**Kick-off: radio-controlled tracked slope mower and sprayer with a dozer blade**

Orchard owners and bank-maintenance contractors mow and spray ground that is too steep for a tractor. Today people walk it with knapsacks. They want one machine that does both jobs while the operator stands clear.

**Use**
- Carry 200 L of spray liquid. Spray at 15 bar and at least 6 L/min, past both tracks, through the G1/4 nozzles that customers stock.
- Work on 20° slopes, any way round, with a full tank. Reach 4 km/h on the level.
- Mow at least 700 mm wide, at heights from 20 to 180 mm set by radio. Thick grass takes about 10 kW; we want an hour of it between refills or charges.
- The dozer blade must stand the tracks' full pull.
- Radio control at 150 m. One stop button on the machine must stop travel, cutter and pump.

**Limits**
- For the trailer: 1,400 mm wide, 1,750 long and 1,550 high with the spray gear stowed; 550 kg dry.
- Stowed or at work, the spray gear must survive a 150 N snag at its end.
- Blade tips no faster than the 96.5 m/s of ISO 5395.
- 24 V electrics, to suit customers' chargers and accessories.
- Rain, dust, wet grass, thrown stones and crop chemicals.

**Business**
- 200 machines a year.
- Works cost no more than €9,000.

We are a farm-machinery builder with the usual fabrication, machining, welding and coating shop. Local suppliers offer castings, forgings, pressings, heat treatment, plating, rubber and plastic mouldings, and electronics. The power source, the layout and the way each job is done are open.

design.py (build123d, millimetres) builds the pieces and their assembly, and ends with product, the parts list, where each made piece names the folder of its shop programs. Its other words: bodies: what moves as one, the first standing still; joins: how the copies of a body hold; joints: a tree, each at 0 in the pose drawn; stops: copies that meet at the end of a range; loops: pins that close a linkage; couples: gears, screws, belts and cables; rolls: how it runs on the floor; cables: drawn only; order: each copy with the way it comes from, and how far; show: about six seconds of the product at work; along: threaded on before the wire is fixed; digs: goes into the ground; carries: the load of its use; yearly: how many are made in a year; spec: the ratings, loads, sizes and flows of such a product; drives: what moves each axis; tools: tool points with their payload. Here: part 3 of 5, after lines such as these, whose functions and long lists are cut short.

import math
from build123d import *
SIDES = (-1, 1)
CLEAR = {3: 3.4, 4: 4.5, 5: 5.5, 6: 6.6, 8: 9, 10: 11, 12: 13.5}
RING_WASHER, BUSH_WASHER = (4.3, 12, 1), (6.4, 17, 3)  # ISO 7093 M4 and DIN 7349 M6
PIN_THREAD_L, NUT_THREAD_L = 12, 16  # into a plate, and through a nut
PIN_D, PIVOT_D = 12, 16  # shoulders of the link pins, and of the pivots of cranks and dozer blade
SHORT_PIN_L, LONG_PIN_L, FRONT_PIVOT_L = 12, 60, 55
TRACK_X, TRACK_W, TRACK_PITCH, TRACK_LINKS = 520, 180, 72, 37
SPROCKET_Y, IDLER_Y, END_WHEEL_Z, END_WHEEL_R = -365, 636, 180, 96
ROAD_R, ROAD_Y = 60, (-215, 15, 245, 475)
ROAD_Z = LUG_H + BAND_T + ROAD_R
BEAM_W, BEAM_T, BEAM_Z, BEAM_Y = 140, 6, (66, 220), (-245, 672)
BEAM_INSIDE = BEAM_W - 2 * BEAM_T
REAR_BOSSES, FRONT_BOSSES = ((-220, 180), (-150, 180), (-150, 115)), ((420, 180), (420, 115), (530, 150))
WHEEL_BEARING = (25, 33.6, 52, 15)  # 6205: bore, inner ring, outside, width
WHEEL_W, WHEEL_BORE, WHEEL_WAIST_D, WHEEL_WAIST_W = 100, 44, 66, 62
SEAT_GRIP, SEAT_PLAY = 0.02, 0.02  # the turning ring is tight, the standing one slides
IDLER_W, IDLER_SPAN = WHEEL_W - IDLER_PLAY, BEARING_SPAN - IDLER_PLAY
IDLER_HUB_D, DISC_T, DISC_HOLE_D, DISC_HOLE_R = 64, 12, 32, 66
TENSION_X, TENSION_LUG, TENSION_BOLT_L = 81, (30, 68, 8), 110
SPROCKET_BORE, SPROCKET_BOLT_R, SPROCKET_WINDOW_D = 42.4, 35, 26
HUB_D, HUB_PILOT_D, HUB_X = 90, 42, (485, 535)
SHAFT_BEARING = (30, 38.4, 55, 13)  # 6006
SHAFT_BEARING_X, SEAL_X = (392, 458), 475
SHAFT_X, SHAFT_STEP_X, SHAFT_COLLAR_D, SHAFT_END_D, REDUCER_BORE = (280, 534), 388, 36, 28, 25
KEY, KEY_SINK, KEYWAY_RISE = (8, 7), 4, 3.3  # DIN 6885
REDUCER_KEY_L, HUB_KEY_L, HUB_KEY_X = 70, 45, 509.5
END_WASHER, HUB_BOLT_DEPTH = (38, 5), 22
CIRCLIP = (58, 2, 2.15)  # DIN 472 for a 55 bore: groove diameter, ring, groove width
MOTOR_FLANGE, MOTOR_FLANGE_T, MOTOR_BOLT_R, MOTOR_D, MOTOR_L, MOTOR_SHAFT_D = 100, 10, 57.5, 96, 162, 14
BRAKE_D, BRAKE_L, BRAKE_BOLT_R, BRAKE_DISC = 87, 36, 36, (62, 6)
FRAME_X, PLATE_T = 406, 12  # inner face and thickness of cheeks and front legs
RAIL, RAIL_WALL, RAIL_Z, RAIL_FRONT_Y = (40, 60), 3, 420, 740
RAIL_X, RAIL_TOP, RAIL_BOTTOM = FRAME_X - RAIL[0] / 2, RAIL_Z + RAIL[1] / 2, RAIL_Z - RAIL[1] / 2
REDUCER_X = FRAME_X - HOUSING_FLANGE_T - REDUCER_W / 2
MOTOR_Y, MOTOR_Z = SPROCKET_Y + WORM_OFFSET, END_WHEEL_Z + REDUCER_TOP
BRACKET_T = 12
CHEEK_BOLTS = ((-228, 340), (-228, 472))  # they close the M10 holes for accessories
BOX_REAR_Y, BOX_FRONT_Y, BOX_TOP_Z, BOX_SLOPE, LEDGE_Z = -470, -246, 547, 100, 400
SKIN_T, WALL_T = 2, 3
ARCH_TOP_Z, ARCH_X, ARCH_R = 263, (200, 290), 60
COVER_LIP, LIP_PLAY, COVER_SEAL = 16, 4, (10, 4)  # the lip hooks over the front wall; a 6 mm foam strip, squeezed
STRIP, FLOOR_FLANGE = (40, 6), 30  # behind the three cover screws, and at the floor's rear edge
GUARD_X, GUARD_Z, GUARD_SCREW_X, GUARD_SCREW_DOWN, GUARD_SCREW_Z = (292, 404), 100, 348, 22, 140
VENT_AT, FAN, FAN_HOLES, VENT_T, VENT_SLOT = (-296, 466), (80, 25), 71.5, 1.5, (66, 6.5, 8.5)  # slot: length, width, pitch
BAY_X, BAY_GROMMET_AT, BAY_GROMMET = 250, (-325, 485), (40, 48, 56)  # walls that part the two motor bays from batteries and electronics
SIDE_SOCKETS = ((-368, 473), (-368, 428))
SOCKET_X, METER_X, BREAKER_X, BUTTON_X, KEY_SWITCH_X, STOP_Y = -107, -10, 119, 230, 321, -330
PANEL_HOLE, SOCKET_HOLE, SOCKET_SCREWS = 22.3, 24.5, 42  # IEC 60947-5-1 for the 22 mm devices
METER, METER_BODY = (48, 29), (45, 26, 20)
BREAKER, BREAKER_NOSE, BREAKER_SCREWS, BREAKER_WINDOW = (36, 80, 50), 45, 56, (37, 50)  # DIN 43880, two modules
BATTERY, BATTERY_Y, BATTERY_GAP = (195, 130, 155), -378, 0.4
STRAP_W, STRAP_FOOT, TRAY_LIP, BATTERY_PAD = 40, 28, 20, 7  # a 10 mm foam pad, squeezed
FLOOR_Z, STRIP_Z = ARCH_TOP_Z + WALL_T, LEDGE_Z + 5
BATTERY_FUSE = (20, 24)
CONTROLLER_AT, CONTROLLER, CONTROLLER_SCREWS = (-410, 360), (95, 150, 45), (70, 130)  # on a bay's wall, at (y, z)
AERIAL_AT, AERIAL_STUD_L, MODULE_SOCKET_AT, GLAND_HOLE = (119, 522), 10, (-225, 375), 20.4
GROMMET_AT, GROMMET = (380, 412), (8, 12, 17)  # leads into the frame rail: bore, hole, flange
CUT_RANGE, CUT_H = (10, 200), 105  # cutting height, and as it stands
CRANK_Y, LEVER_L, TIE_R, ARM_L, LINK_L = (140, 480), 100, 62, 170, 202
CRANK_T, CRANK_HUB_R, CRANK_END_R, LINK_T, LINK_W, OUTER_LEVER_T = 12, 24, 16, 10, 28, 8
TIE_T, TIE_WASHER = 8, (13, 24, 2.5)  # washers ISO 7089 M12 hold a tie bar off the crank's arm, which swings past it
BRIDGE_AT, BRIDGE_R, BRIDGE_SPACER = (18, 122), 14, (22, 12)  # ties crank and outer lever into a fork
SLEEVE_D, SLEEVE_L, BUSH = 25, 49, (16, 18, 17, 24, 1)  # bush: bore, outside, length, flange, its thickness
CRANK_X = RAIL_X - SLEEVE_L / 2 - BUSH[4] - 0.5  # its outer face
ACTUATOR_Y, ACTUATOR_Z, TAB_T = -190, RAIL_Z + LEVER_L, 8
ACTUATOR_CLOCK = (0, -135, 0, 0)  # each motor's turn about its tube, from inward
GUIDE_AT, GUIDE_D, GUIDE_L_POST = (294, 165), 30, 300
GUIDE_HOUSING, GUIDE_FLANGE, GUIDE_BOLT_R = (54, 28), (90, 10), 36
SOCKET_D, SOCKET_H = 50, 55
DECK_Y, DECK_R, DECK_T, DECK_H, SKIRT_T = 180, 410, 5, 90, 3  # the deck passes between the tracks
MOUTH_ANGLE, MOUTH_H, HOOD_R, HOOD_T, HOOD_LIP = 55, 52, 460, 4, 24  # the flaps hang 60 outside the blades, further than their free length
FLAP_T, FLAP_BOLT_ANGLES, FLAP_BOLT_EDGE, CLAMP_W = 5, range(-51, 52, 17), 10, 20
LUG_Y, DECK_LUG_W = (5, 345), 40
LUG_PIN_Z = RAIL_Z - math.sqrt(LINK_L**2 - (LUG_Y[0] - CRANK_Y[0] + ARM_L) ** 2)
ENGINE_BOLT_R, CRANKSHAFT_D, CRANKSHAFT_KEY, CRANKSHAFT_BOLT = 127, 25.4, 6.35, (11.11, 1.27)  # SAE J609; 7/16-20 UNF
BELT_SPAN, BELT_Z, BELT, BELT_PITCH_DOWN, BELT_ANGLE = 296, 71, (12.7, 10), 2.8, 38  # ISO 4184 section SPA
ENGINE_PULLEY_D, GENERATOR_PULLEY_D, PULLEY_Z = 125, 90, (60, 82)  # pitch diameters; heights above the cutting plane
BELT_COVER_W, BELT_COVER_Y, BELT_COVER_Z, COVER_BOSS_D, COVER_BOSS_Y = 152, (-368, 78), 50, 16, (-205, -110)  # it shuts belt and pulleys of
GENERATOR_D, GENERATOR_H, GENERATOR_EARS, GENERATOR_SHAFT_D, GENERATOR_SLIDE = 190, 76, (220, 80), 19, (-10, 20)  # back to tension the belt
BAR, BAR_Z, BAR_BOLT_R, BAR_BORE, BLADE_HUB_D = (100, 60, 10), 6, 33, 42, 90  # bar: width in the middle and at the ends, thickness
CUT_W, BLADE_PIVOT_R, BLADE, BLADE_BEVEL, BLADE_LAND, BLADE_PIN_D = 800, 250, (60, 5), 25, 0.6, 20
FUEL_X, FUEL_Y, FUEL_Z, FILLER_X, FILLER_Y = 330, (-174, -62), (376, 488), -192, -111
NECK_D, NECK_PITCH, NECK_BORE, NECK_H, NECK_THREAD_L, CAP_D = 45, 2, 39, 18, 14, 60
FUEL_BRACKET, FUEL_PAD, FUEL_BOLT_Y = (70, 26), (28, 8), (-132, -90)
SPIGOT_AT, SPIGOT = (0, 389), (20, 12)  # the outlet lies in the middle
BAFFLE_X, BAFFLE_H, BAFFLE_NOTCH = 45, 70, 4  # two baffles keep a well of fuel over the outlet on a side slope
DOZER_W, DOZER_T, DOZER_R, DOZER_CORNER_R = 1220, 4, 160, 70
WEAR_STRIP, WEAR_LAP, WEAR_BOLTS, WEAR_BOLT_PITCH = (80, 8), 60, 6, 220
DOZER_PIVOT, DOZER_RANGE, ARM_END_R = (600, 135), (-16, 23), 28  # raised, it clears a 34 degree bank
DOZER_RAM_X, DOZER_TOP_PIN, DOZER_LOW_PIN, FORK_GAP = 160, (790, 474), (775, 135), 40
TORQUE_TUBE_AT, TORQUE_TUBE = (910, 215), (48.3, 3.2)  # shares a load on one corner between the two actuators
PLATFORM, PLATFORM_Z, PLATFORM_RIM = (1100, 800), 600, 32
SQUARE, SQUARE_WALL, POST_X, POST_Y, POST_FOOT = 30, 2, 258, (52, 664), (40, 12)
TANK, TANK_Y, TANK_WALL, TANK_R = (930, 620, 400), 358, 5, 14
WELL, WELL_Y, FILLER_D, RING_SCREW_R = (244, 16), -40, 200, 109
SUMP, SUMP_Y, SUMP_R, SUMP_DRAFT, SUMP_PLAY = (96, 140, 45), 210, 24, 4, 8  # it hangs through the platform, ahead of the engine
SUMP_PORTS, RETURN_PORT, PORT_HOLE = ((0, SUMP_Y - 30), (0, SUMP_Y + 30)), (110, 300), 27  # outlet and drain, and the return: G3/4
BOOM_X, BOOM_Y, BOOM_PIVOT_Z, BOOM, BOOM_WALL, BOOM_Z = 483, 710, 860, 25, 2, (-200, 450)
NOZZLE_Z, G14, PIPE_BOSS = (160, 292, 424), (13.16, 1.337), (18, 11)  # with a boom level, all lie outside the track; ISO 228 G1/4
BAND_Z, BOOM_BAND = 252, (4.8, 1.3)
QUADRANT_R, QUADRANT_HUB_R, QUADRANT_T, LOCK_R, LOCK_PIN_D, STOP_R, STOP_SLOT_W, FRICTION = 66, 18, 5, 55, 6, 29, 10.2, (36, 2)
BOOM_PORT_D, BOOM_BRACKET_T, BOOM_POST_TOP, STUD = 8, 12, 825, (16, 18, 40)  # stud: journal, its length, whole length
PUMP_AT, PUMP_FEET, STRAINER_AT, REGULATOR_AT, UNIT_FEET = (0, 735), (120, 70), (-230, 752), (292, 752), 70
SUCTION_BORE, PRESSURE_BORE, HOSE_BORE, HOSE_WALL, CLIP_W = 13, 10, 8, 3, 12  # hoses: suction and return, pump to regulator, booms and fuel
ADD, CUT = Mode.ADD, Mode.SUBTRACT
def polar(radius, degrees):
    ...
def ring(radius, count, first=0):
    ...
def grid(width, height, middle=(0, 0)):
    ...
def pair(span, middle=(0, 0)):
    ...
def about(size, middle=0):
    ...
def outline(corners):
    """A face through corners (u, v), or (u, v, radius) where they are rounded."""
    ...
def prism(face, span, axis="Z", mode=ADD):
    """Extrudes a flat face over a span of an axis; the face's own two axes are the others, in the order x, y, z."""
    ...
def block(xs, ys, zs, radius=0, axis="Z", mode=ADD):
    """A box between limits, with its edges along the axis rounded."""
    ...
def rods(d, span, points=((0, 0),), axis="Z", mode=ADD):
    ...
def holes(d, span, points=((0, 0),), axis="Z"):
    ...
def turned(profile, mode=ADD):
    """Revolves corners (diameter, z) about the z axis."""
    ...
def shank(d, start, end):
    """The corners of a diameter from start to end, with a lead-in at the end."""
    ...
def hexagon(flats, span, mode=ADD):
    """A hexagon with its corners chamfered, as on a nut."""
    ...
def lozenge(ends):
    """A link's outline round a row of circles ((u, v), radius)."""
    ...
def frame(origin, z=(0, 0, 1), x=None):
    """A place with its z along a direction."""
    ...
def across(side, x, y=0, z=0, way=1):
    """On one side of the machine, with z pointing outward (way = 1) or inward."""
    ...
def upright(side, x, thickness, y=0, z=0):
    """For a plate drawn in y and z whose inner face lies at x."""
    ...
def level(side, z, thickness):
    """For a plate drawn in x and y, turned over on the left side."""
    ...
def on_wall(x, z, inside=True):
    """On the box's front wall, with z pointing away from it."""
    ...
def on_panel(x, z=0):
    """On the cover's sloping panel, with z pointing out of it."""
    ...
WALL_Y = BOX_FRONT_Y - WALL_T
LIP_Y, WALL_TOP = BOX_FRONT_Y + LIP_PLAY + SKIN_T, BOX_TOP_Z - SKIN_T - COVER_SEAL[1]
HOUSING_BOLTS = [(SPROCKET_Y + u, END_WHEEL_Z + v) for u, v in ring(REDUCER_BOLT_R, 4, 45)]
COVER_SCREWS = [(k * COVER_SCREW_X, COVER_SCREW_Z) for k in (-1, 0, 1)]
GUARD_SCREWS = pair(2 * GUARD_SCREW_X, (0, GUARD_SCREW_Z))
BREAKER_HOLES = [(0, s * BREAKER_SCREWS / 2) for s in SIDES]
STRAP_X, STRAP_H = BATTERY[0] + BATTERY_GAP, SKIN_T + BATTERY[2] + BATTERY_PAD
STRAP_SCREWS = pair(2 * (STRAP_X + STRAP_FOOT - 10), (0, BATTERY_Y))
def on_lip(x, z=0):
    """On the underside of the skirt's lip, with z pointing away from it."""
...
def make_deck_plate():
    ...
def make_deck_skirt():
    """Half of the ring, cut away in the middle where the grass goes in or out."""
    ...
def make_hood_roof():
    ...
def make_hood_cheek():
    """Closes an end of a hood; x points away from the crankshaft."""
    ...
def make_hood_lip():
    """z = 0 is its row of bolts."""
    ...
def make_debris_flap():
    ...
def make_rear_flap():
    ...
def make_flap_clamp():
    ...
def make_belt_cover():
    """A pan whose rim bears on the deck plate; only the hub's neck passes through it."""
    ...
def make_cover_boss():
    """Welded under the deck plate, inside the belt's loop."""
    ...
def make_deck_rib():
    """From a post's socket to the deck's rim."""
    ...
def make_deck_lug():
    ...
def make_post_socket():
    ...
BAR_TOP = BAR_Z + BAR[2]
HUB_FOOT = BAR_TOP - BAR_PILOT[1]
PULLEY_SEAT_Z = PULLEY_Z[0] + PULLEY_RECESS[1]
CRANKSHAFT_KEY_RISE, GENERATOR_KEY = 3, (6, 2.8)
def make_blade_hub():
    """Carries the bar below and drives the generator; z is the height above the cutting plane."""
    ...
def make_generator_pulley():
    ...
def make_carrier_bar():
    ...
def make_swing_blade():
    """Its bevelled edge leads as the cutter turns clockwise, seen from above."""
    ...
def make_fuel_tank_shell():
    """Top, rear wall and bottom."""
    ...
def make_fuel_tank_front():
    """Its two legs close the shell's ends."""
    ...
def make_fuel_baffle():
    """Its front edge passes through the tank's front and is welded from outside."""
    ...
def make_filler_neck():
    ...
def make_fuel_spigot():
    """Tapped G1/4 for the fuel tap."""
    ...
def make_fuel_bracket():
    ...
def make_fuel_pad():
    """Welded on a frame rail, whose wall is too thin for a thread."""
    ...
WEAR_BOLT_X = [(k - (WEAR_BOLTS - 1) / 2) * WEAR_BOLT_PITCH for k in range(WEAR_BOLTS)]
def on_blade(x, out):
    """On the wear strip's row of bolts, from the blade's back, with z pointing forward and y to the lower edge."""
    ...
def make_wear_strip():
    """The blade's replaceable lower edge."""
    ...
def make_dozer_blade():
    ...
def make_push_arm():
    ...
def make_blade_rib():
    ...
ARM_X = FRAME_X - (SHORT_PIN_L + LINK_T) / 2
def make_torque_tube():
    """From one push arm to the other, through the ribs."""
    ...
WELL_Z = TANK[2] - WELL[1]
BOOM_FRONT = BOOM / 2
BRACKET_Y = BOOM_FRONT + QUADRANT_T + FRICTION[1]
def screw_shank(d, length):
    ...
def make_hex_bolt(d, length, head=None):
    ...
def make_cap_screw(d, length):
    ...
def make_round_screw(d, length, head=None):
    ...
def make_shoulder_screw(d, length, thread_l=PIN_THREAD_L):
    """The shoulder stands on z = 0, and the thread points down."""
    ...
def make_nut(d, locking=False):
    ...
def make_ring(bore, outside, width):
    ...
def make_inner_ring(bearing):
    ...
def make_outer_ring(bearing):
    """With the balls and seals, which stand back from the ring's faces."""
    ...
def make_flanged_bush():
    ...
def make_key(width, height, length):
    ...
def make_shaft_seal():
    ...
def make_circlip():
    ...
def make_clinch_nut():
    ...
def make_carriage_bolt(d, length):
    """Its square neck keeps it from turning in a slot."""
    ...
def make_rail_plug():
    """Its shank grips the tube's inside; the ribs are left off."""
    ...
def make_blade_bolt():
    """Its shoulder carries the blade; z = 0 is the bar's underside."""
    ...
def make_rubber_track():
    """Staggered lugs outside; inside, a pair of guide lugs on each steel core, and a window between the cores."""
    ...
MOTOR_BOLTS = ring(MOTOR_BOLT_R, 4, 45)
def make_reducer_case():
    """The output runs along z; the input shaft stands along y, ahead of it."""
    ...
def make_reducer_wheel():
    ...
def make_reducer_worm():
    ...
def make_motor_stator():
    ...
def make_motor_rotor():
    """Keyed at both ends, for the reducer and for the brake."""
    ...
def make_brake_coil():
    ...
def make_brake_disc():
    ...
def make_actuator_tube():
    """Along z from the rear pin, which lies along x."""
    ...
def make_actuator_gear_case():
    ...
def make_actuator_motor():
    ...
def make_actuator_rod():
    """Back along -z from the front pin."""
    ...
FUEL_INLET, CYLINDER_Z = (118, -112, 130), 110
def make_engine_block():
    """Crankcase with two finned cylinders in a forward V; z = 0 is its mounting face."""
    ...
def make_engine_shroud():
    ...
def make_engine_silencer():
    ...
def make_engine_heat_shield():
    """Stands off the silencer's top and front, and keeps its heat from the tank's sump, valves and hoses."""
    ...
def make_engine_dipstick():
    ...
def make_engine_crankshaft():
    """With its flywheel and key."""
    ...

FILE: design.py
def make_generator_stator():
    with BuildPart() as stator:
        turned([(0, 0), (GENERATOR_D, 0), (GENERATOR_D, GENERATOR_H, 12), (0, GENERATOR_H)])
        for s in SIDES:
            block(about(GENERATOR_EARS[0] + 26), about(26, s * GENERATOR_EARS[1] / 2), (0, 8), 10)
        holes(CLEAR[8], (0, 8), grid(*GENERATOR_EARS))
        holes(25.2, (0, 12))
        holes(117, (12, GENERATOR_H - 10))
        holes(8, (GENERATOR_H - 10, GENERATOR_H), [*ring(22, 8), *ring(40, 14)])
    return stator.part


def make_generator_rotor():
    end, shoulder = PULLEY_SEAT_Z + 1 - DECK_H, PULLEY_Z[1] - DECK_H
    with BuildPart() as rotor:
        turned([(0, end), *shank(GENERATOR_SHAFT_D - SEAT_PLAY, shoulder, end)[::-1], (25, shoulder), (25, 12.2), (116, 12.2), (116, GENERATOR_H - 10.2), (0, GENERATOR_H - 10.2)])
        block((0, GENERATOR_SHAFT_D / 2 + GENERATOR_KEY[1] - 0.3), about(GENERATOR_KEY[0]), (end + 1, shoulder))
        holes(10, (end, end + 26))
    return rotor.part


def make_v_belt():
    """From the engine's pulley at the origin to the generator's behind it; its cogs are left off."""
    big, small = ENGINE_PULLEY_D / 2, GENERATOR_PULLEY_D / 2
    lean = math.degrees(math.asin((big - small) / BELT_SPAN))
    near, far = polar(big, -lean), (polar(small, -lean)[0], polar(small, -lean)[1] - BELT_SPAN)
    foot = BELT[0] / 2 - BELT[1] * math.tan(math.radians(BELT_ANGLE / 2))
    with BuildPart() as belt:
        with BuildLine() as path:
            Line(near, far)
            ThreePointArc(far, (0, -BELT_SPAN - small), (-far[0], far[1]))
            Line((-far[0], far[1]), (-near[0], near[1]))
            ThreePointArc((-near[0], near[1]), (0, big), near)
        with BuildSketch(Plane(origin=near, x_dir=polar(1, -lean), z_dir=polar(1, -lean - 90))):
            add(outline([(BELT_PITCH_DOWN, -BELT[0] / 2), (BELT_PITCH_DOWN, BELT[0] / 2), (BELT_PITCH_DOWN - BELT[1], foot), (BELT_PITCH_DOWN - BELT[1], -foot)]))
        sweep(path=path.wire())
    return belt.part


def make_fuel_cap():
    """z = 0 is the top of the neck. It breathes through a valve that a float shuts when fuel reaches it."""
    with BuildPart() as cap:
        turned([(NECK_D, -12), (CAP_D - 6, -12), (CAP_D, -4), (CAP_D, 11, 9), (0, 16), (0, -16), (18, -16, 3), (18, 0), (NECK_D, 0)])
    return cap.part


TAP_OUT = (38, 0, 12)


def make_fuel_tap():
    """Its thread points to -z, and its barb, drawn plain, to +x."""
    length, _, height = TAP_OUT
    with BuildPart() as tap:
        rods(G14[0], (-10, 0))
        hexagon(19, (0, 22))
        rods(HOSE_BORE, (0, length), [(0, height)], "X")
        rods(8, (22, 26))
        block((-22, 6), about(8), (26, 31), 2)
        holes(6, (-10, height + 3))
        holes(5, (0, length), [(0, height)], "X")
    return tap.part


# ---------------------------------------------------------------- bought units: electrics


def make_wall_unit(size, screws, fins=0):
    """A cased unit that is screwed on from behind."""
    width, height, depth = size
    with BuildPart() as unit:
        block(about(width), about(height), (0, depth), 4)
        for k in range(fins):
            block(about(5, (k - (fins - 1) / 2) * 11), about(height), (depth - 9, depth), mode=CUT)
        holes(4, (0, 10), screws)
    return unit.part


BATTERY_POSTS = pair(140, (0, 45))

def make_battery():
    with BuildPart() as battery:
        block(about(BATTERY[0]), about(BATTERY[1]), (0, BATTERY[2]), 5)
        chamfer(battery.edges().group_by(Axis.Z)[-1], 2)
        rods(16, (BATTERY[2], BATTERY[2] + 8), BATTERY_POSTS)
        holes(6, (BATTERY[2] - 4, BATTERY[2] + 8), BATTERY_POSTS)
    return battery.part


def make_battery_fuse():
    """In its boot, on the plus post."""
    size, height = BATTERY_FUSE
    with BuildPart() as fuse:
        block(about(size), about(size), (0, height), 3)
        screw_shank(6, 9)
    return fuse.part


def make_cover_seal():
    """As the front wall's edge squeezes it."""
    with BuildPart() as seal:
        block(about(2 * (FRAME_X - WALL_T) - 1), about(COVER_SEAL[0]), (0, COVER_SEAL[1]))
    return seal.part


def make_battery_pad():
    """As the strap squeezes it."""
    with BuildPart() as pad:
        block(about(STRAP_W), about(STRAP_W), (-BATTERY_PAD, 0))
    return pad.part


def make_fan():
    with BuildPart() as fan:
        block(about(FAN[0]), about(FAN[0]), (0, FAN[1]), 4)
        holes(FAN[0] - 4, (0, FAN[1]))
        rods(34, (2, FAN[1]))
        with Locations((0, 0, FAN[1] / 2)):
            with PolarLocations(27, 7):
                Box(23, 1.5, 22, rotation=(40, 0, 0))
        holes(4, (0, FAN[1]), grid(FAN_HOLES, FAN_HOLES))
    return fan.part


def make_flanged_socket():
    with BuildPart() as socket:
        prism(lozenge([((-SOCKET_SCREWS / 2, 0), 7), ((0, 0), 17), ((SOCKET_SCREWS / 2, 0), 7)]), (0, 3))
        turned([(0, -22), (SOCKET_HOLE - 0.5, -22), (SOCKET_HOLE - 0.5, 3), (28, 3), (28, 8, 2), (0, 8)])
        block(about(12), (10, 18), (3, 9), 2, "X")  # hinge of its lid
        holes(CLEAR[3], (0, 3), pair(SOCKET_SCREWS))
    return socket.part


METER_WINDOW, METER_GLASS = (about(36), (-4, 10), (2, 3)), (about(39), (-5.5, 11.5), (0.5, 2))


def make_meter_case():
    width, height, depth = METER_BODY
    with BuildPart() as meter:
        block(about(METER[0]), about(METER[1]), (0, 3), 1.5)
        block(about(width), about(height), (-depth, 0))
        for s in SIDES:
            prism(outline([(s * width / 2, -SKIN_T), (s * (width / 2 + 0.7), -SKIN_T), (s * width / 2, -8)]), about(8), "Y")  # barb
        block(about(width - 2.4), about(height - 2.4), (-depth + 1.2, -1), mode=CUT)
        block(*METER_WINDOW, mode=CUT)
        block(*METER_GLASS, mode=CUT)
        rods(4, (3, 4), [(6, -9), (15, -9)])
    return meter.part


def make_meter_display():
    with BuildPart() as display:
        block(*METER_WINDOW)
        block(*METER_GLASS)
    return display.part


TOGGLE_ROOT = ((about(BREAKER[0] - 4), (-12, -3), (-4, 2)), (about(BREAKER[0] - 10), (-10, -5), (2, 5)))  # its drum inside the case, and its neck


def make_breaker_case():
    width, height, depth = BREAKER
    with BuildPart() as case:
        block(about(width), about(height), (-depth - SKIN_T, -SKIN_T))
        block(about(width), about(BREAKER_NOSE), (-SKIN_T, 5))
        holes(4, (-depth - SKIN_T, 10 - depth - SKIN_T), BREAKER_HOLES)
        for limits in TOGGLE_ROOT:
            block(*limits, mode=CUT)
    return case.part


def make_breaker_toggle():
    with BuildPart() as toggle:
        for s in SIDES:
            block(about(9, s * BREAKER[0] / 4), (-15, 0), (5, 11), 2, "X")
        block(about(BREAKER[0] - 4), (-5, 2), (10, 16), 2, "X")
        for limits in TOGGLE_ROOT:
            block(*limits)
    return toggle.part


def make_panel_switch(bezel, height, depth):
    """The body of a 22 mm device, with its contacts behind the thread."""
    with BuildPart() as body:
        turned([(0, -depth), (20, -depth), (20, -14), (22, -14), (22, 0), *shank(bezel, 0, height), (0, height)])
    return body.part


def make_panel_nut(d, flats):
    with BuildPart() as nut:
        hexagon(flats, (0, 5))
        holes(d, (0, 5))
    return nut.part


def make_button_lens():
    with BuildPart() as lens:
        turned([(0, 0), (19, 0), (19, 2.5, 1.5), (0, 3)])
    return lens.part


def make_key_switch():
    with BuildPart() as switch:
        add(make_panel_switch(25, 4, 40))
        block(about(2), about(10), (-4, 4), mode=CUT)
    return switch.part


STOP_BEZEL_H, STOP_STEM = 11, [(0, -12), (16, -12), (16, -8), (12, -8), (12, 0)]


def make_stop_body():
    with BuildPart() as body:
        add(make_panel_switch(30, STOP_BEZEL_H, 47))
        turned([(d, z + STOP_BEZEL_H) for d, z in [*STOP_STEM, (0, 0)]], CUT)
    return body.part


def make_stop_head():
    with BuildPart() as head:
        turned([*STOP_STEM, (22, 0), (22, 8), (40, 8, 1.5), (40, 21, 7), (0, 23)])
    return head.part


def make_cable_gland():
    with BuildPart() as gland:
        rods(20, (-10, 0))
        hexagon(24, (0, 6))
        turned([(0, 6), (23, 6), (23, 26, 6), (0, 26)])
        holes(13, (-10, 26))
    return gland.part


MODULE_PLUG_OUT = (0, 34, 27)


def make_module_socket():
    with BuildPart() as socket:
        rods(20, (-10, 14))
        hexagon(24, (0, 4))
    return socket.part


def make_module_plug():
    """Its ring screws onto the socket, and its lead leaves along y."""
    _, length, height = MODULE_PLUG_OUT
    with BuildPart() as plug:
        turned([(20, 4), (28, 4), (28, 17), (22, 18), (22, height + 10, 4), (0, height + 10), (0, 14), (20, 14)])
        rods(16, (0, length), [(0, height)], "Y")
    return plug.part


def make_grommet(size=GROMMET, sheet=WALL_T):
    bore, hole, flange = size
    with BuildPart() as grommet:
        turned([(bore, -sheet - 2), (hole, -sheet - 2), (hole + 2, -sheet), (hole, -sheet), (hole, 0), (flange, 0), (flange - 3, 2), (bore, 2)])
    return grommet.part


def make_aerial():
    with BuildPart() as aerial:
        turned([(0, -AERIAL_STUD_L), (6, -AERIAL_STUD_L), (6, 0), (13, 0), (13, 14), (9, 18), (8, 70, 3), (0, 70)])
    return aerial.part


# ---------------------------------------------------------------- bought units: spray module; their barbs are drawn plain


def make_lid_ring():
    with BuildPart() as rim:
        turned([(FILLER_D - 1, -14), (FILLER_D - 1, 0), (2 * RING_SCREW_R + 14, 0), (2 * RING_SCREW_R + 14, 4), (190, 4), (190, -10), (182, -10), (182, -14)])
        holes(4.5, (0, 4), ring(RING_SCREW_R, 6))
    return rim.part


def make_filler_basket():
    with BuildPart() as basket:
        turned([(0, -130), (150, -130), (180, -10), (189, -10), (189, -8), (176, -8), (147, -128), (0, -128)])
        holes(12, (-130, -128), [*ring(25, 6), *ring(55, 12)])
    return basket.part


def make_tank_lid():
    with BuildPart() as lid:
        turned([(160, -8), (190, -8), (190, 4), (204, 4), (204, 17, 3), (180, 17), (172, 9), (50, 9), (44, 18, 2), (0, 18), (0, 4), (160, 4)])
        for angle in (0, 90):
            with Locations((0, 0, 12.5)):
                Box(178, 10, 9, rotation=(0, 0, angle))
        holes(4, (4, 18))  # vent; its valve is left off
    return lid.part


G34, VALVE_SEAT, VALVE_OUT = (26.4, 1.814), 8, (44, 0, 30)  # ISO 228 G3/4


def make_bulkhead(barbed=True):
    """Its flange lies inside the tank; z = 0 is the wall's outer face."""
    tail = [(G34[0], 12), *shank(SUCTION_BORE, 12, 30), (0, 30)] if barbed else [*shank(G34[0], 0, 20)[1:], (0, 20)]
    with BuildPart() as fitting:
        turned([(0, -TANK_WALL - 5), (40, -TANK_WALL - 5), (40, -TANK_WALL), (G34[0], -TANK_WALL), *tail])
        holes(SUCTION_BORE - 3 if barbed else 18, (-TANK_WALL - 5, 30))
    return fitting.part


def make_tank_valve():
    """Its union nut is at z = 0, and its barb points to +x."""
    length, _, height = VALVE_OUT
    with BuildPart() as valve:
        hexagon(32, (0, 16))
        rods(30, (16, 44))
        rods(SUCTION_BORE, (0, length), [(0, height)], "X")
        rods(10, (44, 48))
        block(about(44), about(10), (48, 54), 3)
        holes(G34[0], (0, 12))
        holes(14, (12, height + 6))
        holes(SUCTION_BORE - 3, (0, length), [(0, height)], "X")
    return valve.part


PUMP_AXIS_Z, PORT_Z, PUMP_HEAD_X, PUMP_PORT_Y = 62, 40, 95, 20


def make_spray_pump():
    """On four rubber feet, with the head and its two barbs at +x."""
    with BuildPart() as pump:
        rods(20, (0, 10), grid(*PUMP_FEET))
        block(about(PUMP_FEET[0] + 24), about(PUMP_FEET[1] + 24), (10, 13), 10)
        block(about(80), about(40), (13, 30))
        rods(84, (-105, 55), [(0, PUMP_AXIS_Z)], "X")
        block((72, 118), about(96), about(96, PUMP_AXIS_Z), 16, "X")
        rods(70, (55, 72), [(0, PUMP_AXIS_Z)], "X")
        for s, barb in zip(SIDES, (SUCTION_BORE, PRESSURE_BORE)):
            rods(barb, (PUMP_AXIS_Z, PUMP_AXIS_Z + 66), [(PUMP_HEAD_X, s * PUMP_PORT_Y)])
        holes(CLEAR[5], (0, 13), grid(*PUMP_FEET))
    return pump.part


def unit_foot():
    block(about(24), about(UNIT_FEET + 18), (0, 4), 6)
    holes(CLEAR[5], (0, 4), [(0, s * UNIT_FEET / 2) for s in SIDES])


def make_strainer():
    with BuildPart() as strainer:
        unit_foot()
        turned([(0, 4), (52, 4), (52, 55), (58, 55), (58, 68), (50, 68), (46, 115, 12), (0, 115)])
        rods(SUCTION_BORE, about(100), [(0, PORT_Z)], "X")
    return strainer.part


REGULATOR_W = 44


def make_regulator():
    """With its knob, inlet and return barbs, and two G1/4 outlets."""
    with BuildPart() as regulator:
        unit_foot()
        block(about(REGULATOR_W), about(REGULATOR_W), (4, 90), 5)
        turned([(0, 90), (24, 90), (24, 105), (42, 105), (42, 125, 5), (0, 125)])
        rods(PRESSURE_BORE, (-REGULATOR_W, 0), [(0, 76)], "X")
        rods(SUCTION_BORE, (0, REGULATOR_W), [(0, 76)], "X")
        holes(G14[0], about(REGULATOR_W), [(0, PORT_Z - 10)], "X")
    return regulator.part


def make_ball_valve():
    """Its male thread points to -z, its barb to +z."""
    with BuildPart() as valve:
        rods(G14[0], (-10, 0))
        hexagon(20, (0, 28))
        turned([(0, 28), *shank(HOSE_BORE, 28, 48), (0, 48)])
        block((8, 16), about(8), about(8, 14))
        block((16, 21), about(8), (8, 36), 2, "X")
        holes(5.5, (-10, 48))
    return valve.part


def make_nozzle():
    """A right-angle, off-centre fan: one edge runs along +x, and the other leans 55 degrees toward the boom's tip."""
    with BuildPart() as nozzle:
        rods(G14[0], (-9, 0))
        hexagon(17, (0, 18))
        rods(12, (0, 15), [(0, 9)], "X")
        holes(6, (-9, 12))
        holes(1.2, (0, 15), [(0, 9)], "X")
    return nozzle.part


def make_boom_band():
    width, thickness = BOOM_BAND
    with BuildPart() as band:
        block(about(BOOM + 2 * thickness), about(BOOM + 2 * thickness), about(width), 1.5 * BOOM_WALL + thickness)
        block(about(7), (0, BOOM_FRONT + 6), about(width + 3), 1)
        block(about(BOOM), about(BOOM), about(2 * width), 1.5 * BOOM_WALL, mode=CUT)
    return band.part


ELBOW_OUT, ELBOW_L, ELBOW_ANGLE = 8, 62, 22


def make_hose_elbow():
    """With the hose's crimped ferrule along +x."""
    with BuildPart() as elbow:
        rods(G14[0], (-9, 0))
        block(about(16), about(16), (0, 2 * ELBOW_OUT), 3)
        rods(11, (0, 30), [(0, ELBOW_OUT)], "X")
        rods(17, (30, ELBOW_L), [(0, ELBOW_OUT)], "X")
        holes(7, (-9, ELBOW_OUT + 4))
        holes(7, (0, ELBOW_L), [(0, ELBOW_OUT)], "X")
    return elbow.part


PLUNGER_STROKE = 6


def make_plunger_body():
    """z = 0 is the bracket's front."""
    with BuildPart() as body:
        rods(12, (-BOOM_BRACKET_T, 0))
        hexagon(14, (0, 14))
        holes(LOCK_PIN_D + 0.1, (-BOOM_BRACKET_T, 14))
        holes(9, (-2, 2 + PLUNGER_STROKE))
    return body.part


def make_plunger_pin():
    with BuildPart() as pin:
        tip = -BOOM_BRACKET_T - PLUNGER_STROKE + 0.2
        turned([(0, tip), *shank(LOCK_PIN_D, -2, tip)[::-1], (8.8, -2), (8.8, 2), (LOCK_PIN_D, 2), (LOCK_PIN_D, 14), (14, 14), (14, 22), (25, 26), (25, 32, 3), (0, 32)])
    return pin.part


# ---------------------------------------------------------------- where the pieces stand


def copies(piece, places):
    return [place * piece for place in places]


def facing(side, y, thickness):
    """At a boom's pivot, for a plate whose x points outward and whose rear face lies at y."""
    return frame((side * BOOM_X, BOOM_Y + y + thickness * (side > 0), BOOM_PIVOT_Z), (0, -side, 0), (side, 0, 0))


def on_boom(side, y, x=0, z=0, way=1, toward=None):
    """From a boom's pivot, with z pointing forward (way = 1) or back."""
    return frame((side * (BOOM_X + x), BOOM_Y + y, BOOM_PIVOT_Z + z), (0, way, 0), toward or (side, 0, 0))


def aimed(side, x, start, end, at_end=False):
    """An actuator from one pin toward another, with its motor turned inward."""
    return frame((side * x, *(end if at_end else start)), (0, end[0] - start[0], end[1] - start[1]), (-side, 0, 0))


def on_cutter(x=0, y=0, z=0, down=False):
    """From the crankshaft's axis and the cutting plane."""
    return frame((x, DECK_Y + y, CUT_H + z), (0, 0, -1 if down else 1))


def on_tank(x=0, y=0, z=0, way=(0, 0, 1)):
    return frame((x, TANK_Y + y, PLATFORM_Z + z), way)


def below(x, y, z):
    return frame((x, y, z), (0, 0, -1))


def on_platform(at, x, y, z, way):
    return frame((at[0] + x, at[1] + y, PLATFORM_Z + z), way)


def on_left_wall(y, z, out=0):
    return across(-1, FRAME_X + out, y, z)


UNDER = Rot(180, 0, 0)
ROAD_WHEELS = [frame((s * TRACK_X, y, ROAD_Z), (s, 0, 0)) for s in SIDES for y in ROAD_Y]
IDLERS = [frame((s * TRACK_X, IDLER_Y, END_WHEEL_Z), (s, 0, 0)) for s in SIDES]
WHEEL_FACES = [p * end * Pos(0, 0, width / 2) for wheels, width in ((ROAD_WHEELS, WHEEL_W), (IDLERS, IDLER_W)) for p in wheels for end in (UNDER, Location())]
TENSIONERS = [(s * TRACK_X + k * TENSION_X, k) for s in SIDES for k in SIDES]
SHAFTS = [across(s, 0, SPROCKET_Y, END_WHEEL_Z) for s in SIDES]
REDUCERS = [frame((s * REDUCER_X, SPROCKET_Y, END_WHEEL_Z), (1, 0, 0)) for s in SIDES]
MOTORS = [Pos(s * REDUCER_X, MOTOR_Y, MOTOR_Z) for s in SIDES]
CRANKS = [(s, y) for s in SIDES for y in CRANK_Y]
CRANK_INNER_X = CRANK_X - CRANK_T
LINK_X = CRANK_INNER_X - (SHORT_PIN_L + LINK_T) / 2
TIE_X = CRANK_X + (TIE_WASHER[2] + SHORT_PIN_L - TIE_T) / 2
HANGERS = [(s, y - ARM_L, lug) for s in SIDES for y, lug in zip(CRANK_Y, LUG_Y)]
LINK_ANGLE = math.degrees(math.atan2(LUG_PIN_Z - RAIL_Z, LUG_Y[0] - CRANK_Y[0] + ARM_L))
GUIDES = [Pos(s * GUIDE_AT[0], GUIDE_AT[1], RAIL_BOTTOM - BRACKET_T) for s in SIDES]
BUSH_SCREWS = [guide * Pos(*p, BRACKET_T) for guide in GUIDES for p in ring(GUIDE_BOLT_R, 4, 45)]
CONTROLLERS = [across(s, BAY_X + WALL_T, *CONTROLLER_AT) for s in SIDES]
BATTERIES = [Pos(s * (BATTERY[0] + BATTERY_GAP) / 2, BATTERY_Y, FLOOR_Z + SKIN_T) for s in SIDES]
PLUS_POST = BATTERIES[1] * Pos(*BATTERY_POSTS[1], BATTERY[2] + 8)
FUEL_TAP = frame((SPIGOT_AT[0], FUEL_Y[1] + SPIGOT[1], SPIGOT_AT[1]), (0, 1, 0))
LIFT_PINS = ((ACTUATOR_Y, ACTUATOR_Z), (CRANK_Y[0], ACTUATOR_Z))
ACTUATORS = [(s, x, *pins) for x, pins in ((RAIL_X, LIFT_PINS), (DOZER_RAM_X, (DOZER_TOP_PIN, DOZER_LOW_PIN))) for s in SIDES]
ACTUATOR_DRIVES = [aimed(*a) * Rot(0, 0, turn) for a, turn in zip(ACTUATORS, ACTUATOR_CLOCK)]
FORK_X = (DOZER_RAM_X - FORK_GAP / 2 - LINK_T, DOZER_RAM_X + FORK_GAP / 2)
TAB_X = FRAME_X - RAIL[0] - TAB_T
FORK_PINS = [(s, x, *pin) for x, pin in ((TAB_X, LIFT_PINS[0]), (FORK_X[0], DOZER_TOP_PIN), (FORK_X[0], DOZER_LOW_PIN)) for s in SIDES]
HALVES = [on_cutter() * Rot(0, 0, a) for a in (0, 180)]
BLADES = [half * Pos(BLADE_PIVOT_R, 0) for half in HALVES]
POSTS = [(s * POST_X, y) for s in SIDES for y in POST_Y]
SOCKETS = [on_panel(SOCKET_X), *[on_left_wall(*at) for at in SIDE_SOCKETS]]
STOP = Pos(0, STOP_Y, BOX_TOP_Z)
PORTS = [*[on_tank(*p, -SUMP[2], (0, 0, -1)) for p in SUMP_PORTS], on_tank(RETURN_PORT[0], TANK[1] / 2, RETURN_PORT[1], (0, 1, 0))]
TANK_VALVES = [port * Pos(0, 0, VALVE_SEAT) * Rot(0, 0, turn) for port, turn in zip(PORTS, (180, -90))]
WELL_PLACE = on_tank(0, WELL_Y, WELL_Z)
BRACKET_FRONT = BRACKET_Y + BOOM_BRACKET_T
NOZZLE_Y = BOOM_FRONT + PIPE_BOSS[1]
HOSE_ELBOWS = [on_boom(s, -NOZZLE_Y, way=-1, toward=(s * polar(1, ELBOW_ANGLE)[1], 0, -polar(1, ELBOW_ANGLE)[0])) for s in SIDES]
NOZZLES = [on_boom(s, NOZZLE_Y, z=z) for s in SIDES for z in NOZZLE_Z]
FLAP_ROWS = [half * Pos(0, 0, z) for half, z in zip(HALVES, FLAP_BOLT_Z)]
FLAP_BOLTS = [(row, angle) for row in FLAP_ROWS for angle in FLAP_BOLT_ANGLES]
HOOD_CHEEKS = [half * Rot(0, 0, 90 + s * MOUTH_ANGLE) * frame((0, HOOD_T * (s > 0), 0), (0, -1, 0)) for half in HALVES for s in SIDES]
DECK_RIBS = [on_cutter(x, y + way * SOCKET_D / 2, DECK_H) * frame((0, 0, 0), (way, 0, 0), (0, way, 0)) for x, y in GUIDES_ON_DECK for way in SIDES]
SOCKET_BOLTS = [(p * Pos(*b), sheet) for p, sheet in zip(SOCKETS, (SKIN_T, WALL_T, WALL_T)) for b in pair(SOCKET_SCREWS)]
BRIDGE = (CRANK_Y[0] + BRIDGE_AT[0], RAIL_Z + BRIDGE_AT[1])
FUEL_FOOT_Z = RAIL_TOP + FUEL_PAD[1]
# the tips of the barbs, by the piece that has them, in the order of the flow
SUCTION_BARBS = [
    ("Tank valve-1", TANK_VALVES[0] * frame(VALVE_OUT, (1, 0, 0))), *[("Strainer-1", on_platform(STRAINER_AT, s * 50, 0, PORT_Z, (s, 0, 0))) for s in SIDES],
    ("Spray pump-1", on_platform(PUMP_AT, PUMP_HEAD_X, -PUMP_PORT_Y, PUMP_AXIS_Z + 66, (0, 0, 1))),
    ("Regulator-1", on_platform(REGULATOR_AT, REGULATOR_W, 0, 76, (1, 0, 0))), ("Tank connector-1", PORTS[2] * Pos(0, 0, 30)),
    ("Tank valve-2", TANK_VALVES[1] * frame(VALVE_OUT, (1, 0, 0))),
]
PRESSURE_BARBS = [("Spray pump-1", on_platform(PUMP_AT, PUMP_HEAD_X, PUMP_PORT_Y, PUMP_AXIS_Z + 66, (0, 0, 1))), ("Regulator-1", on_platform(REGULATOR_AT, -REGULATOR_W, 0, 76, (-1, 0, 0)))]
HOSE_BARBS = [
    *[(f"Boom valve-{k}", on_platform(REGULATOR_AT, s * (REGULATOR_W / 2 + 48), 0, PORT_Z - 10, (s, 0, 0))) for k, s in enumerate(SIDES, 1)],
    ("Fuel tap-1", FUEL_TAP * frame(TAP_OUT, (1, 0, 0))), ("Engine block-1", on_cutter(z=DECK_H) * frame(FUEL_INLET, (1, 0, 0))),
]

if __name__ == "__main__":
    assembly = Compound(children=[
        # frame and control box
        *copies(make_frame_cheek(), [upright(s, FRAME_X, PLATE_T) for s in SIDES]),  # Frame cheek
        *copies(make_hex_bolt(10, 12), [across(s, FRAME_X + PLATE_T, *p) for s in SIDES for p in CHEEK_BOLTS]),  # Cheek bolt
        *copies(make_front_leg(), [upright(s, FRAME_X, PLATE_T) for s in SIDES]),  # Front leg
        *copies(make_frame_rail(), [frame((s * RAIL_X, BOX_FRONT_Y, RAIL_Z), (0, 1, 0)) for s in SIDES]),  # Frame rail
        *copies(make_rail_plug(), [frame((s * RAIL_X, RAIL_FRONT_Y, RAIL_Z), (0, 1, 0)) for s in SIDES]),  # Rail plug
        *copies(make_fuel_pad(), [Pos(s * RAIL_X, FILLER_Y, RAIL_TOP) for s in SIDES]),  # Fuel pad
        frame((RAIL[0] - FRAME_X, RAIL_FRONT_Y - RAIL[0] / 2, RAIL_Z), (1, 0, 0)) * make_cross_member(),  # Cross member-1
        *copies(make_pivot_sleeve(), [across(s, RAIL_X, y, RAIL_Z) for s, y in CRANKS]),  # Pivot sleeve
        *copies(make_actuator_tab(), [upright(s, TAB_X, TAB_T, *LIFT_PINS[0]) for s in SIDES]),  # Actuator tab
        *copies(make_guide_bracket(), [level(s, RAIL_BOTTOM - BRACKET_T, BRACKET_T) for s in SIDES]),  # Guide bracket
        *copies(make_corner_bracket(), [level(s, RAIL_BOTTOM - BRACKET_T, BRACKET_T) for s in SIDES]),  # Corner bracket
        *copies(make_ram_lug(), [upright(s, x, LINK_T) for s in SIDES for x in FORK_X]),  # Ram lug
        frame((0, BOX_FRONT_Y, 0), (0, -1, 0)) * make_front_wall(),  # Front wall-1
        Pos(0, 0, ARCH_TOP_Z) * make_box_floor(),  # Box floor-1
        upright(-1, FRAME_X - WALL_T, WALL_T) * make_left_box_side(),  # Left box side-1
        upright(1, FRAME_X - WALL_T, WALL_T) * make_right_box_side(),  # Right box side-1
        *copies(make_bay_wall(), [upright(s, BAY_X, WALL_T) for s in SIDES]),  # Bay wall
        frame((0, BOX_REAR_Y + SKIN_T + STRIP[1], 0), (0, -1, 0)) * make_cover_strip(),  # Cover strip-1
        Pos(0, BATTERY_Y, FLOOR_Z) * make_battery_tray(),  # Battery tray-1
        *copies(make_clinch_nut(), [on_lip(s * GUARD_SCREW_X, -SKIN_T) * UNDER for s in SIDES]),  # Clinch nut
        *copies(make_clinch_nut(), [*[on_wall(*p) for p in GUARD_SCREWS], *[below(*p, ARCH_TOP_Z) for p in STRAP_SCREWS]]),  # Box nut
        *copies(make_gear_guard(), [Pos(s * GUARD_SCREW_X, 0) for s in SIDES]),  # Gear guard
        *copies(make_hex_bolt(6, 10), [p for s in SIDES for p in (on_lip(s * GUARD_SCREW_X, SKIN_T), on_wall(s * GUARD_SCREW_X, GUARD_SCREW_Z, False) * Pos(0, 0, SKIN_T))]),  # Guard bolt
        Location() * make_box_cover(),  # Box cover-1
        Pos(0, WALL_Y, WALL_TOP) * make_cover_seal(),  # Cover seal-1
        *copies(make_round_screw(6, 12), [frame((x, BOX_REAR_Y, z), (0, -1, 0)) for x, z in COVER_SCREWS]),  # Cover screw
        # running gear
        *copies(make_rubber_track(), [Pos(s * TRACK_X, 0) for s in SIDES]),  # Rubber track
        *copies(make_beam_side(), [upright(s, x, BEAM_T) for s in SIDES for x in (TRACK_X - BEAM_W / 2, TRACK_X + BEAM_INSIDE / 2)]),  # Beam side
        *copies(make_beam_top(), [Pos(s * TRACK_X, 0, BEAM_Z[1] - BEAM_T) for s in SIDES]),  # Beam top
        *copies(make_beam_boss(), [across(s, FRAME_X + PLATE_T, *p) for s in SIDES for p in REAR_BOSSES + FRONT_BOSSES]),  # Beam boss
        *copies(make_hex_bolt(12, 30), [across(s, FRAME_X, *p, -1) for s in SIDES for p in REAR_BOSSES + FRONT_BOSSES]),  # Beam bolt
        *copies(make_tension_lug(), [frame((x, BEAM_Y[1], END_WHEEL_Z), (0, 1, 0), (k, 0, 0)) for x, k in TENSIONERS]),  # Tension lug
        *copies(make_hex_bolt(10, TENSION_BOLT_L), [frame((x, BEAM_Y[1] + TENSION_LUG[2], END_WHEEL_Z), (0, 1, 0)) for x, _ in TENSIONERS]),  # Tension bolt
        *copies(make_nut(10), [frame((x, BEAM_Y[1], END_WHEEL_Z), (0, -1, 0), (0, 0, 1)) for x, _ in TENSIONERS]),  # Tension nut
        *copies(make_road_wheel(), ROAD_WHEELS),  # Road wheel
        *copies(make_road_axle(), ROAD_WHEELS),  # Road axle
        *copies(make_hex_bolt(12, 25), [p * end * Pos(0, 0, BEAM_W / 2) for p in ROAD_WHEELS for end in (UNDER, Location())]),  # Axle bolt
        *copies(make_inner_ring(WHEEL_BEARING), [p * Pos(0, 0, -WHEEL_BEARING[3]) for p in WHEEL_FACES]),  # Wheel bearing inner ring
        *copies(make_outer_ring(WHEEL_BEARING), [p * Pos(0, 0, -WHEEL_BEARING[3]) for p in WHEEL_FACES]),  # Wheel bearing outer ring
        *copies(make_wheel_spacer(), WHEEL_FACES),  # Wheel spacer
        *copies(make_idler_hub(), IDLERS),  # Idler hub
        *copies(make_idler_disc(), [p * Pos(0, 0, -DISC_T / 2) for p in IDLERS]),  # Idler disc
        *copies(make_bearing_spacer(), IDLERS),  # Bearing spacer
        *copies(make_idler_axle(), IDLERS),  # Idler axle
        # track drives
        *copies(make_bearing_housing(), SHAFTS),  # Bearing housing
        *copies(make_drive_shaft(), SHAFTS),  # Drive shaft
        *copies(make_inner_ring(SHAFT_BEARING), [p * Pos(0, 0, x) for p in SHAFTS for x in SHAFT_BEARING_X]),  # Shaft bearing inner ring
        *copies(make_outer_ring(SHAFT_BEARING), [p * Pos(0, 0, x) for p in SHAFTS for x in SHAFT_BEARING_X]),  # Shaft bearing outer ring
        *copies(make_circlip(), [p * Pos(0, 0, SHAFT_BEARING_X[0] - CIRCLIP[1]) for p in SHAFTS]),  # Circlip
        *copies(make_seal_sleeve(), [p * Pos(0, 0, SEAL_SLEEVE_X) for p in SHAFTS]),  # Seal sleeve
        *copies(make_shaft_seal(), [p * Pos(0, 0, SEAL_X) for p in SHAFTS]),  # Shaft seal
        *copies(make_key(*KEY, REDUCER_KEY_L), [p * Pos(REDUCER_BORE / 2 - KEY_SINK, 0, REDUCER_X) for p in SHAFTS]),  # Reducer key
        *copies(make_key(*KEY, HUB_KEY_L), [p * Pos(SHAFT_END_D / 2 - KEY_SINK, 0, HUB_KEY_X) for p in SHAFTS]),  # Hub key

        *copies(make_sprocket_hub(), [p * Pos(0, 0, HUB_X[0]) for p in SHAFTS]),  # Sprocket hub
        *copies(make_sprocket(), [upright(s, TRACK_X - DISC_T / 2, DISC_T, SPROCKET_Y, END_WHEEL_Z) for s in SIDES]),  # Sprocket
        *copies(make_hex_bolt(10, 30), [p * Pos(*b, TRACK_X + DISC_T / 2) for p in SHAFTS for b in ring(SPROCKET_BOLT_R, 4, 45)]),  # Sprocket bolt
        *copies(make_end_washer(), [*[p * Pos(0, 0, HUB_X[1]) for p in SHAFTS], on_cutter(0, 0, HUB_FOOT, True), on_cutter(0, -BELT_SPAN, PULLEY_SEAT_Z, True)]),  # End washer
        *copies(make_hex_bolt(10, 25), [*[p * Pos(0, 0, HUB_X[1] + END_WASHER[1]) for p in SHAFTS], on_cutter(0, -BELT_SPAN, PULLEY_SEAT_Z - END_WASHER[1], True)]),  # End bolt
        *copies(make_hex_bolt(8, 45), [across(s, FRAME_X + PLATE_T, *p) for s in SIDES for p in HOUSING_BOLTS]),  # Reducer bolt
        *copies(make_reducer_case(), REDUCERS),  # Reducer case
        *copies(make_reducer_wheel(), REDUCERS),  # Reducer wheel
        *copies(make_reducer_worm(), MOTORS),  # Reducer worm
        *copies(make_motor_stator(), MOTORS),  # Motor stator
        *copies(make_motor_rotor(), MOTORS),  # Motor rotor
        *copies(make_cap_screw(6, 20), [p * Pos(*b, MOTOR_FLANGE_T) for p in MOTORS for b in MOTOR_BOLTS]),  # Motor screw
        *copies(make_brake_coil(), [p * Pos(0, 0, MOTOR_L) for p in MOTORS]),  # Brake coil
        *copies(make_brake_disc(), [p * Pos(0, 0, MOTOR_L) for p in MOTORS]),  # Brake disc
        *copies(make_cap_screw(4, 45), [p * Pos(*b, MOTOR_L + BRAKE_L) for p in MOTORS for b in ring(BRAKE_BOLT_R, 3, 90)]),  # Brake screw
        # deck lift
        *copies(make_flanged_bush(), [across(s, RAIL_X + k * SLEEVE_L / 2, y, RAIL_Z, k) for s, y in CRANKS for k in SIDES]),  # Pivot bush
        *copies(make_bell_crank(), [upright(s, CRANK_INNER_X, CRANK_T, y, RAIL_Z) for s, y in CRANKS]),  # Bell crank
        *copies(make_outer_lever(), [upright(s, CRANK_X + FORK_W, OUTER_LEVER_T, CRANK_Y[0], RAIL_Z) for s in SIDES]),  # Outer lever
        *copies(make_bridge_spacer(), [across(s, CRANK_X, *BRIDGE) for s in SIDES]),  # Bridge spacer
        *copies(make_hex_bolt(10, 90), [across(s, CRANK_X + FORK_W + OUTER_LEVER_T, *BRIDGE) for s in SIDES]),  # Bridge bolt
        *copies(make_nut(10, True), [across(s, CRANK_INNER_X, *BRIDGE, -1) for s in SIDES]),  # Bridge nut
        *copies(make_shoulder_screw(PIVOT_D, LONG_PIN_L), [across(s, CRANK_X, CRANK_Y[0], RAIL_Z) for s in SIDES]),  # Rear crank pivot
        *copies(make_shoulder_screw(PIVOT_D, FRONT_PIVOT_L), [across(s, CRANK_X, CRANK_Y[1], RAIL_Z) for s in SIDES]),  # Front crank pivot
        *copies(make_ring(17, 30, 3), [across(s, CRANK_X + FRONT_PIVOT_L, CRANK_Y[1], RAIL_Z, -1) for s in SIDES]),  # Pivot washer
        *copies(make_shoulder_screw(PIN_D, LONG_PIN_L), [across(s, CRANK_X, *LIFT_PINS[1]) for s in SIDES]),  # Lever pin
        *copies(make_ring(*TIE_WASHER), [across(s, CRANK_X, y, RAIL_Z + TIE_R) for s, y in CRANKS]),  # Tie washer
        *copies(make_tie_bar(), [upright(s, TIE_X, TIE_T, CRANK_Y[0], RAIL_Z + TIE_R) for s in SIDES]),  # Tie bar
        *copies(make_drop_link(), [upright(s, LINK_X, LINK_T, y, RAIL_Z) * Rot(0, 0, LINK_ANGLE) for s, y, _ in HANGERS]),  # Drop link
        *copies(make_shoulder_screw(PIN_D, SHORT_PIN_L), [p for s, y in CRANKS for p in (across(s, CRANK_X, y, RAIL_Z + TIE_R), across(s, CRANK_INNER_X, y - ARM_L, RAIL_Z, -1))]),  # Crank pin
        *copies(make_shoulder_screw(PIN_D, SHORT_PIN_L), [across(s, CRANK_INNER_X, y, LUG_PIN_Z, -1) for s, _, y in HANGERS]),  # Deck pin
        *copies(make_guide_bush(), GUIDES),  # Guide bush
        *copies(make_bush_housing(), GUIDES),  # Bush housing
        *copies(make_ring(*BUSH_WASHER), BUSH_SCREWS),  # Bush washer
        *copies(make_cap_screw(6, 25), [p * Pos(0, 0, BUSH_WASHER[2]) for p in BUSH_SCREWS]),  # Bush screw
        # actuators: two for the deck, two for the dozer blade
        *copies(make_actuator_tube(), [aimed(*a) for a in ACTUATORS]),  # Actuator tube
        *copies(make_actuator_gear_case(), ACTUATOR_DRIVES),  # Actuator gear case
        *copies(make_actuator_motor(), ACTUATOR_DRIVES),  # Actuator motor
        *copies(make_actuator_rod(), [aimed(*a, True) for a in ACTUATORS]),  # Actuator rod
        *copies(make_shoulder_screw(PIN_D, LONG_PIN_L, NUT_THREAD_L), [across(*p) for p in FORK_PINS]),  # Fork pin
        *copies(make_nut(10, True), [across(*p, -1) for p in FORK_PINS]),  # Fork nut
        # deck, engine and cutter
        on_cutter(z=SKIRT_H) * make_deck_plate(),  # Deck plate-1
        *copies(make_deck_skirt(), HALVES),  # Deck skirt
        *copies(make_hood_roof(), [half * Pos(0, 0, MOUTH_H) for half in HALVES]),  # Hood roof
        *copies(make_hood_cheek(), HOOD_CHEEKS),  # Hood cheek
        *copies(make_hood_lip(), [FLAP_ROWS[0], FLAP_ROWS[1] * Rot(0, 180, 0)]),  # Hood lip
        HALVES[0] * make_debris_flap(),  # Debris flap-1
        HALVES[1] * make_rear_flap(),  # Rear flap-1
        *copies(make_flap_clamp(), FLAP_ROWS),  # Flap clamp
        *copies(make_hex_bolt(6, 20), [p * radial(HOOD_R + FLAP_T + SKIN_T, a, 0) for p, a in FLAP_BOLTS]),  # Flap bolt
        *copies(make_nut(6, True), [p * radial(HOOD_R - SKIRT_T, a, 0) * UNDER for p, a in FLAP_BOLTS]),  # Flap nut
        *copies(make_deck_lug(), [upright(s, CRANK_INNER_X, CRANK_T, y, LUG_PIN_Z) for s, _, y in HANGERS]),  # Deck lug
        *copies(make_post_socket(), [on_cutter(*p, DECK_H) for p in GUIDES_ON_DECK]),  # Post socket
        *copies(make_deck_rib(), DECK_RIBS),  # Deck rib
        *copies(make_guide_post(), [on_cutter(*p, DECK_H) for p in GUIDES_ON_DECK]),  # Guide post
        *copies(make_hex_bolt(12, 25), [on_cutter(*p, SKIRT_H, True) for p in GUIDES_ON_DECK]),  # Guide bolt
        on_cutter(z=DECK_H) * make_engine_block(),  # Engine block-1
        on_cutter(z=DECK_H) * make_engine_shroud(),  # Engine shroud-1
        on_cutter(z=DECK_H) * make_engine_silencer(),  # Engine silencer-1
        on_cutter(z=DECK_H) * make_engine_heat_shield(),  # Engine heat shield-1
        on_cutter(z=DECK_H) * make_engine_dipstick(),  # Engine dipstick-1
        on_cutter(z=DECK_H) * make_engine_crankshaft(),  # Engine crankshaft-1
        *copies(make_hex_bolt(10, 25), [on_cutter(*p, SKIRT_H, True) for p in ring(ENGINE_BOLT_R, 4, 45)]),  # Engine bolt
        on_cutter(0, -BELT_SPAN, DECK_H) * make_generator_stator(),  # Generator stator-1
        on_cutter(0, -BELT_SPAN, DECK_H) * make_generator_rotor(),  # Generator rotor-1
        *copies(make_carriage_bolt(8, 25), [on_cutter(*p, SKIRT_H, True) for p in GENERATOR_BOLTS]),  # Generator bolt
        *copies(make_nut(8, True), [on_cutter(*p, DECK_H + 8) for p in GENERATOR_BOLTS]),  # Generator nut
        on_cutter(0, -BELT_SPAN) * make_generator_pulley(),  # Generator pulley-1
        on_cutter(z=BELT_Z) * make_v_belt(),  # V-belt-1
        on_cutter(z=BELT_COVER_Z) * make_belt_cover(),  # Belt cover-1
        *copies(make_cover_boss(), [on_cutter(0, y, SKIRT_H, True) for y in COVER_BOSS_Y]),  # Cover boss
        *copies(make_hex_bolt(8, 20), [on_cutter(0, y, BELT_COVER_Z, True) for y in COVER_BOSS_Y]),  # Belt cover bolt
        on_cutter() * make_blade_hub(),  # Blade hub-1
        on_cutter(0, 0, HUB_FOOT - END_WASHER[1], True) * make_hex_bolt(CRANKSHAFT_BOLT[0], 31.75, (15.9, 7)),  # Crankshaft bolt-1
        on_cutter(z=BAR_Z) * make_carrier_bar(),  # Carrier bar-1
        *copies(make_hex_bolt(10, 25), [on_cutter(*p, BAR_Z, True) for p in ring(BAR_BOLT_R, 4, 45)]),  # Bar bolt
        *copies(make_swing_blade(), BLADES),  # Swing blade
        *copies(make_blade_bolt(), [p * Pos(0, 0, BAR_Z) for p in BLADES]),  # Blade bolt
        *copies(make_nut(12, True), [p * Pos(0, 0, BAR_TOP) for p in BLADES]),  # Blade nut
        # fuel tank
        Location() * make_fuel_tank_shell(),  # Fuel tank shell-1
        Location() * make_fuel_tank_front(),  # Fuel tank front-1
        Pos(FILLER_X, FILLER_Y, FUEL_Z[1]) * make_filler_neck(),  # Filler neck-1
        Pos(FILLER_X, FILLER_Y, FUEL_Z[1] + NECK_H) * make_fuel_cap(),  # Fuel cap-1
        frame((SPIGOT_AT[0], FUEL_Y[1], SPIGOT_AT[1]), (0, 1, 0)) * make_fuel_spigot(),  # Fuel spigot-1
        FUEL_TAP * make_fuel_tap(),  # Fuel tap-1
        *copies(make_fuel_baffle(), [frame((s * BAFFLE_X, 0, 0), (1, 0, 0)) for s in SIDES]),  # Fuel baffle
        *copies(make_fuel_bracket(), [frame((s * FUEL_X, FILLER_Y, FUEL_FOOT_Z), x=(s, 0, 0)) for s in SIDES]),  # Fuel bracket
        *copies(make_hex_bolt(6, 10), [Pos(s * RAIL_X, y, FUEL_FOOT_Z + WALL_T) for s in SIDES for y in FUEL_BOLT_Y]),  # Fuel tank bolt
        # dozer blade
        Location() * make_dozer_blade(),  # Dozer blade-1
        on_blade(0, DOZER_T) * make_wear_strip(),  # Wear strip-1
        *copies(make_hex_bolt(10, 25), [on_blade(x, DOZER_T + WEAR_STRIP[1]) for x in WEAR_BOLT_X]),  # Strip bolt
        *copies(make_nut(10, True), [on_blade(x, 0) * UNDER for x in WEAR_BOLT_X]),  # Strip nut
        *copies(make_push_arm(), [upright(s, ARM_X, LINK_T) for s in SIDES]),  # Push arm
        *copies(make_blade_rib(), [upright(s, x, LINK_T) for s in SIDES for x in FORK_X]),  # Blade rib
        across(1, 0, *TORQUE_TUBE_AT) * make_torque_tube(),  # Torque tube-1
        *copies(make_shoulder_screw(PIVOT_D, SHORT_PIN_L), [across(s, FRAME_X, *DOZER_PIVOT, -1) for s in SIDES]),  # Dozer pivot
        # electrics
        *copies(make_battery(), BATTERIES),  # Battery
        PLUS_POST * make_battery_fuse(),  # Battery fuse-1
        Pos(0, BATTERY_Y, FLOOR_Z) * make_battery_strap(),  # Battery strap-1
        *copies(make_battery_pad(), [Pos(s * (STRAP_X - STRAP_W + 10), BATTERY_Y, FLOOR_Z + STRAP_H) for s in SIDES]),  # Battery pad
        *copies(make_cap_screw(6, 10), [Pos(*p, FLOOR_Z + SKIN_T) for p in STRAP_SCREWS]),  # Strap screw
        *copies(make_wall_unit(CONTROLLER, grid(*CONTROLLER_SCREWS), 8), CONTROLLERS),  # Drive controller
        *copies(make_round_screw(4, 10), [p * Pos(*b, -WALL_T) * UNDER for p in CONTROLLERS for b in grid(*CONTROLLER_SCREWS)]),  # Controller screw
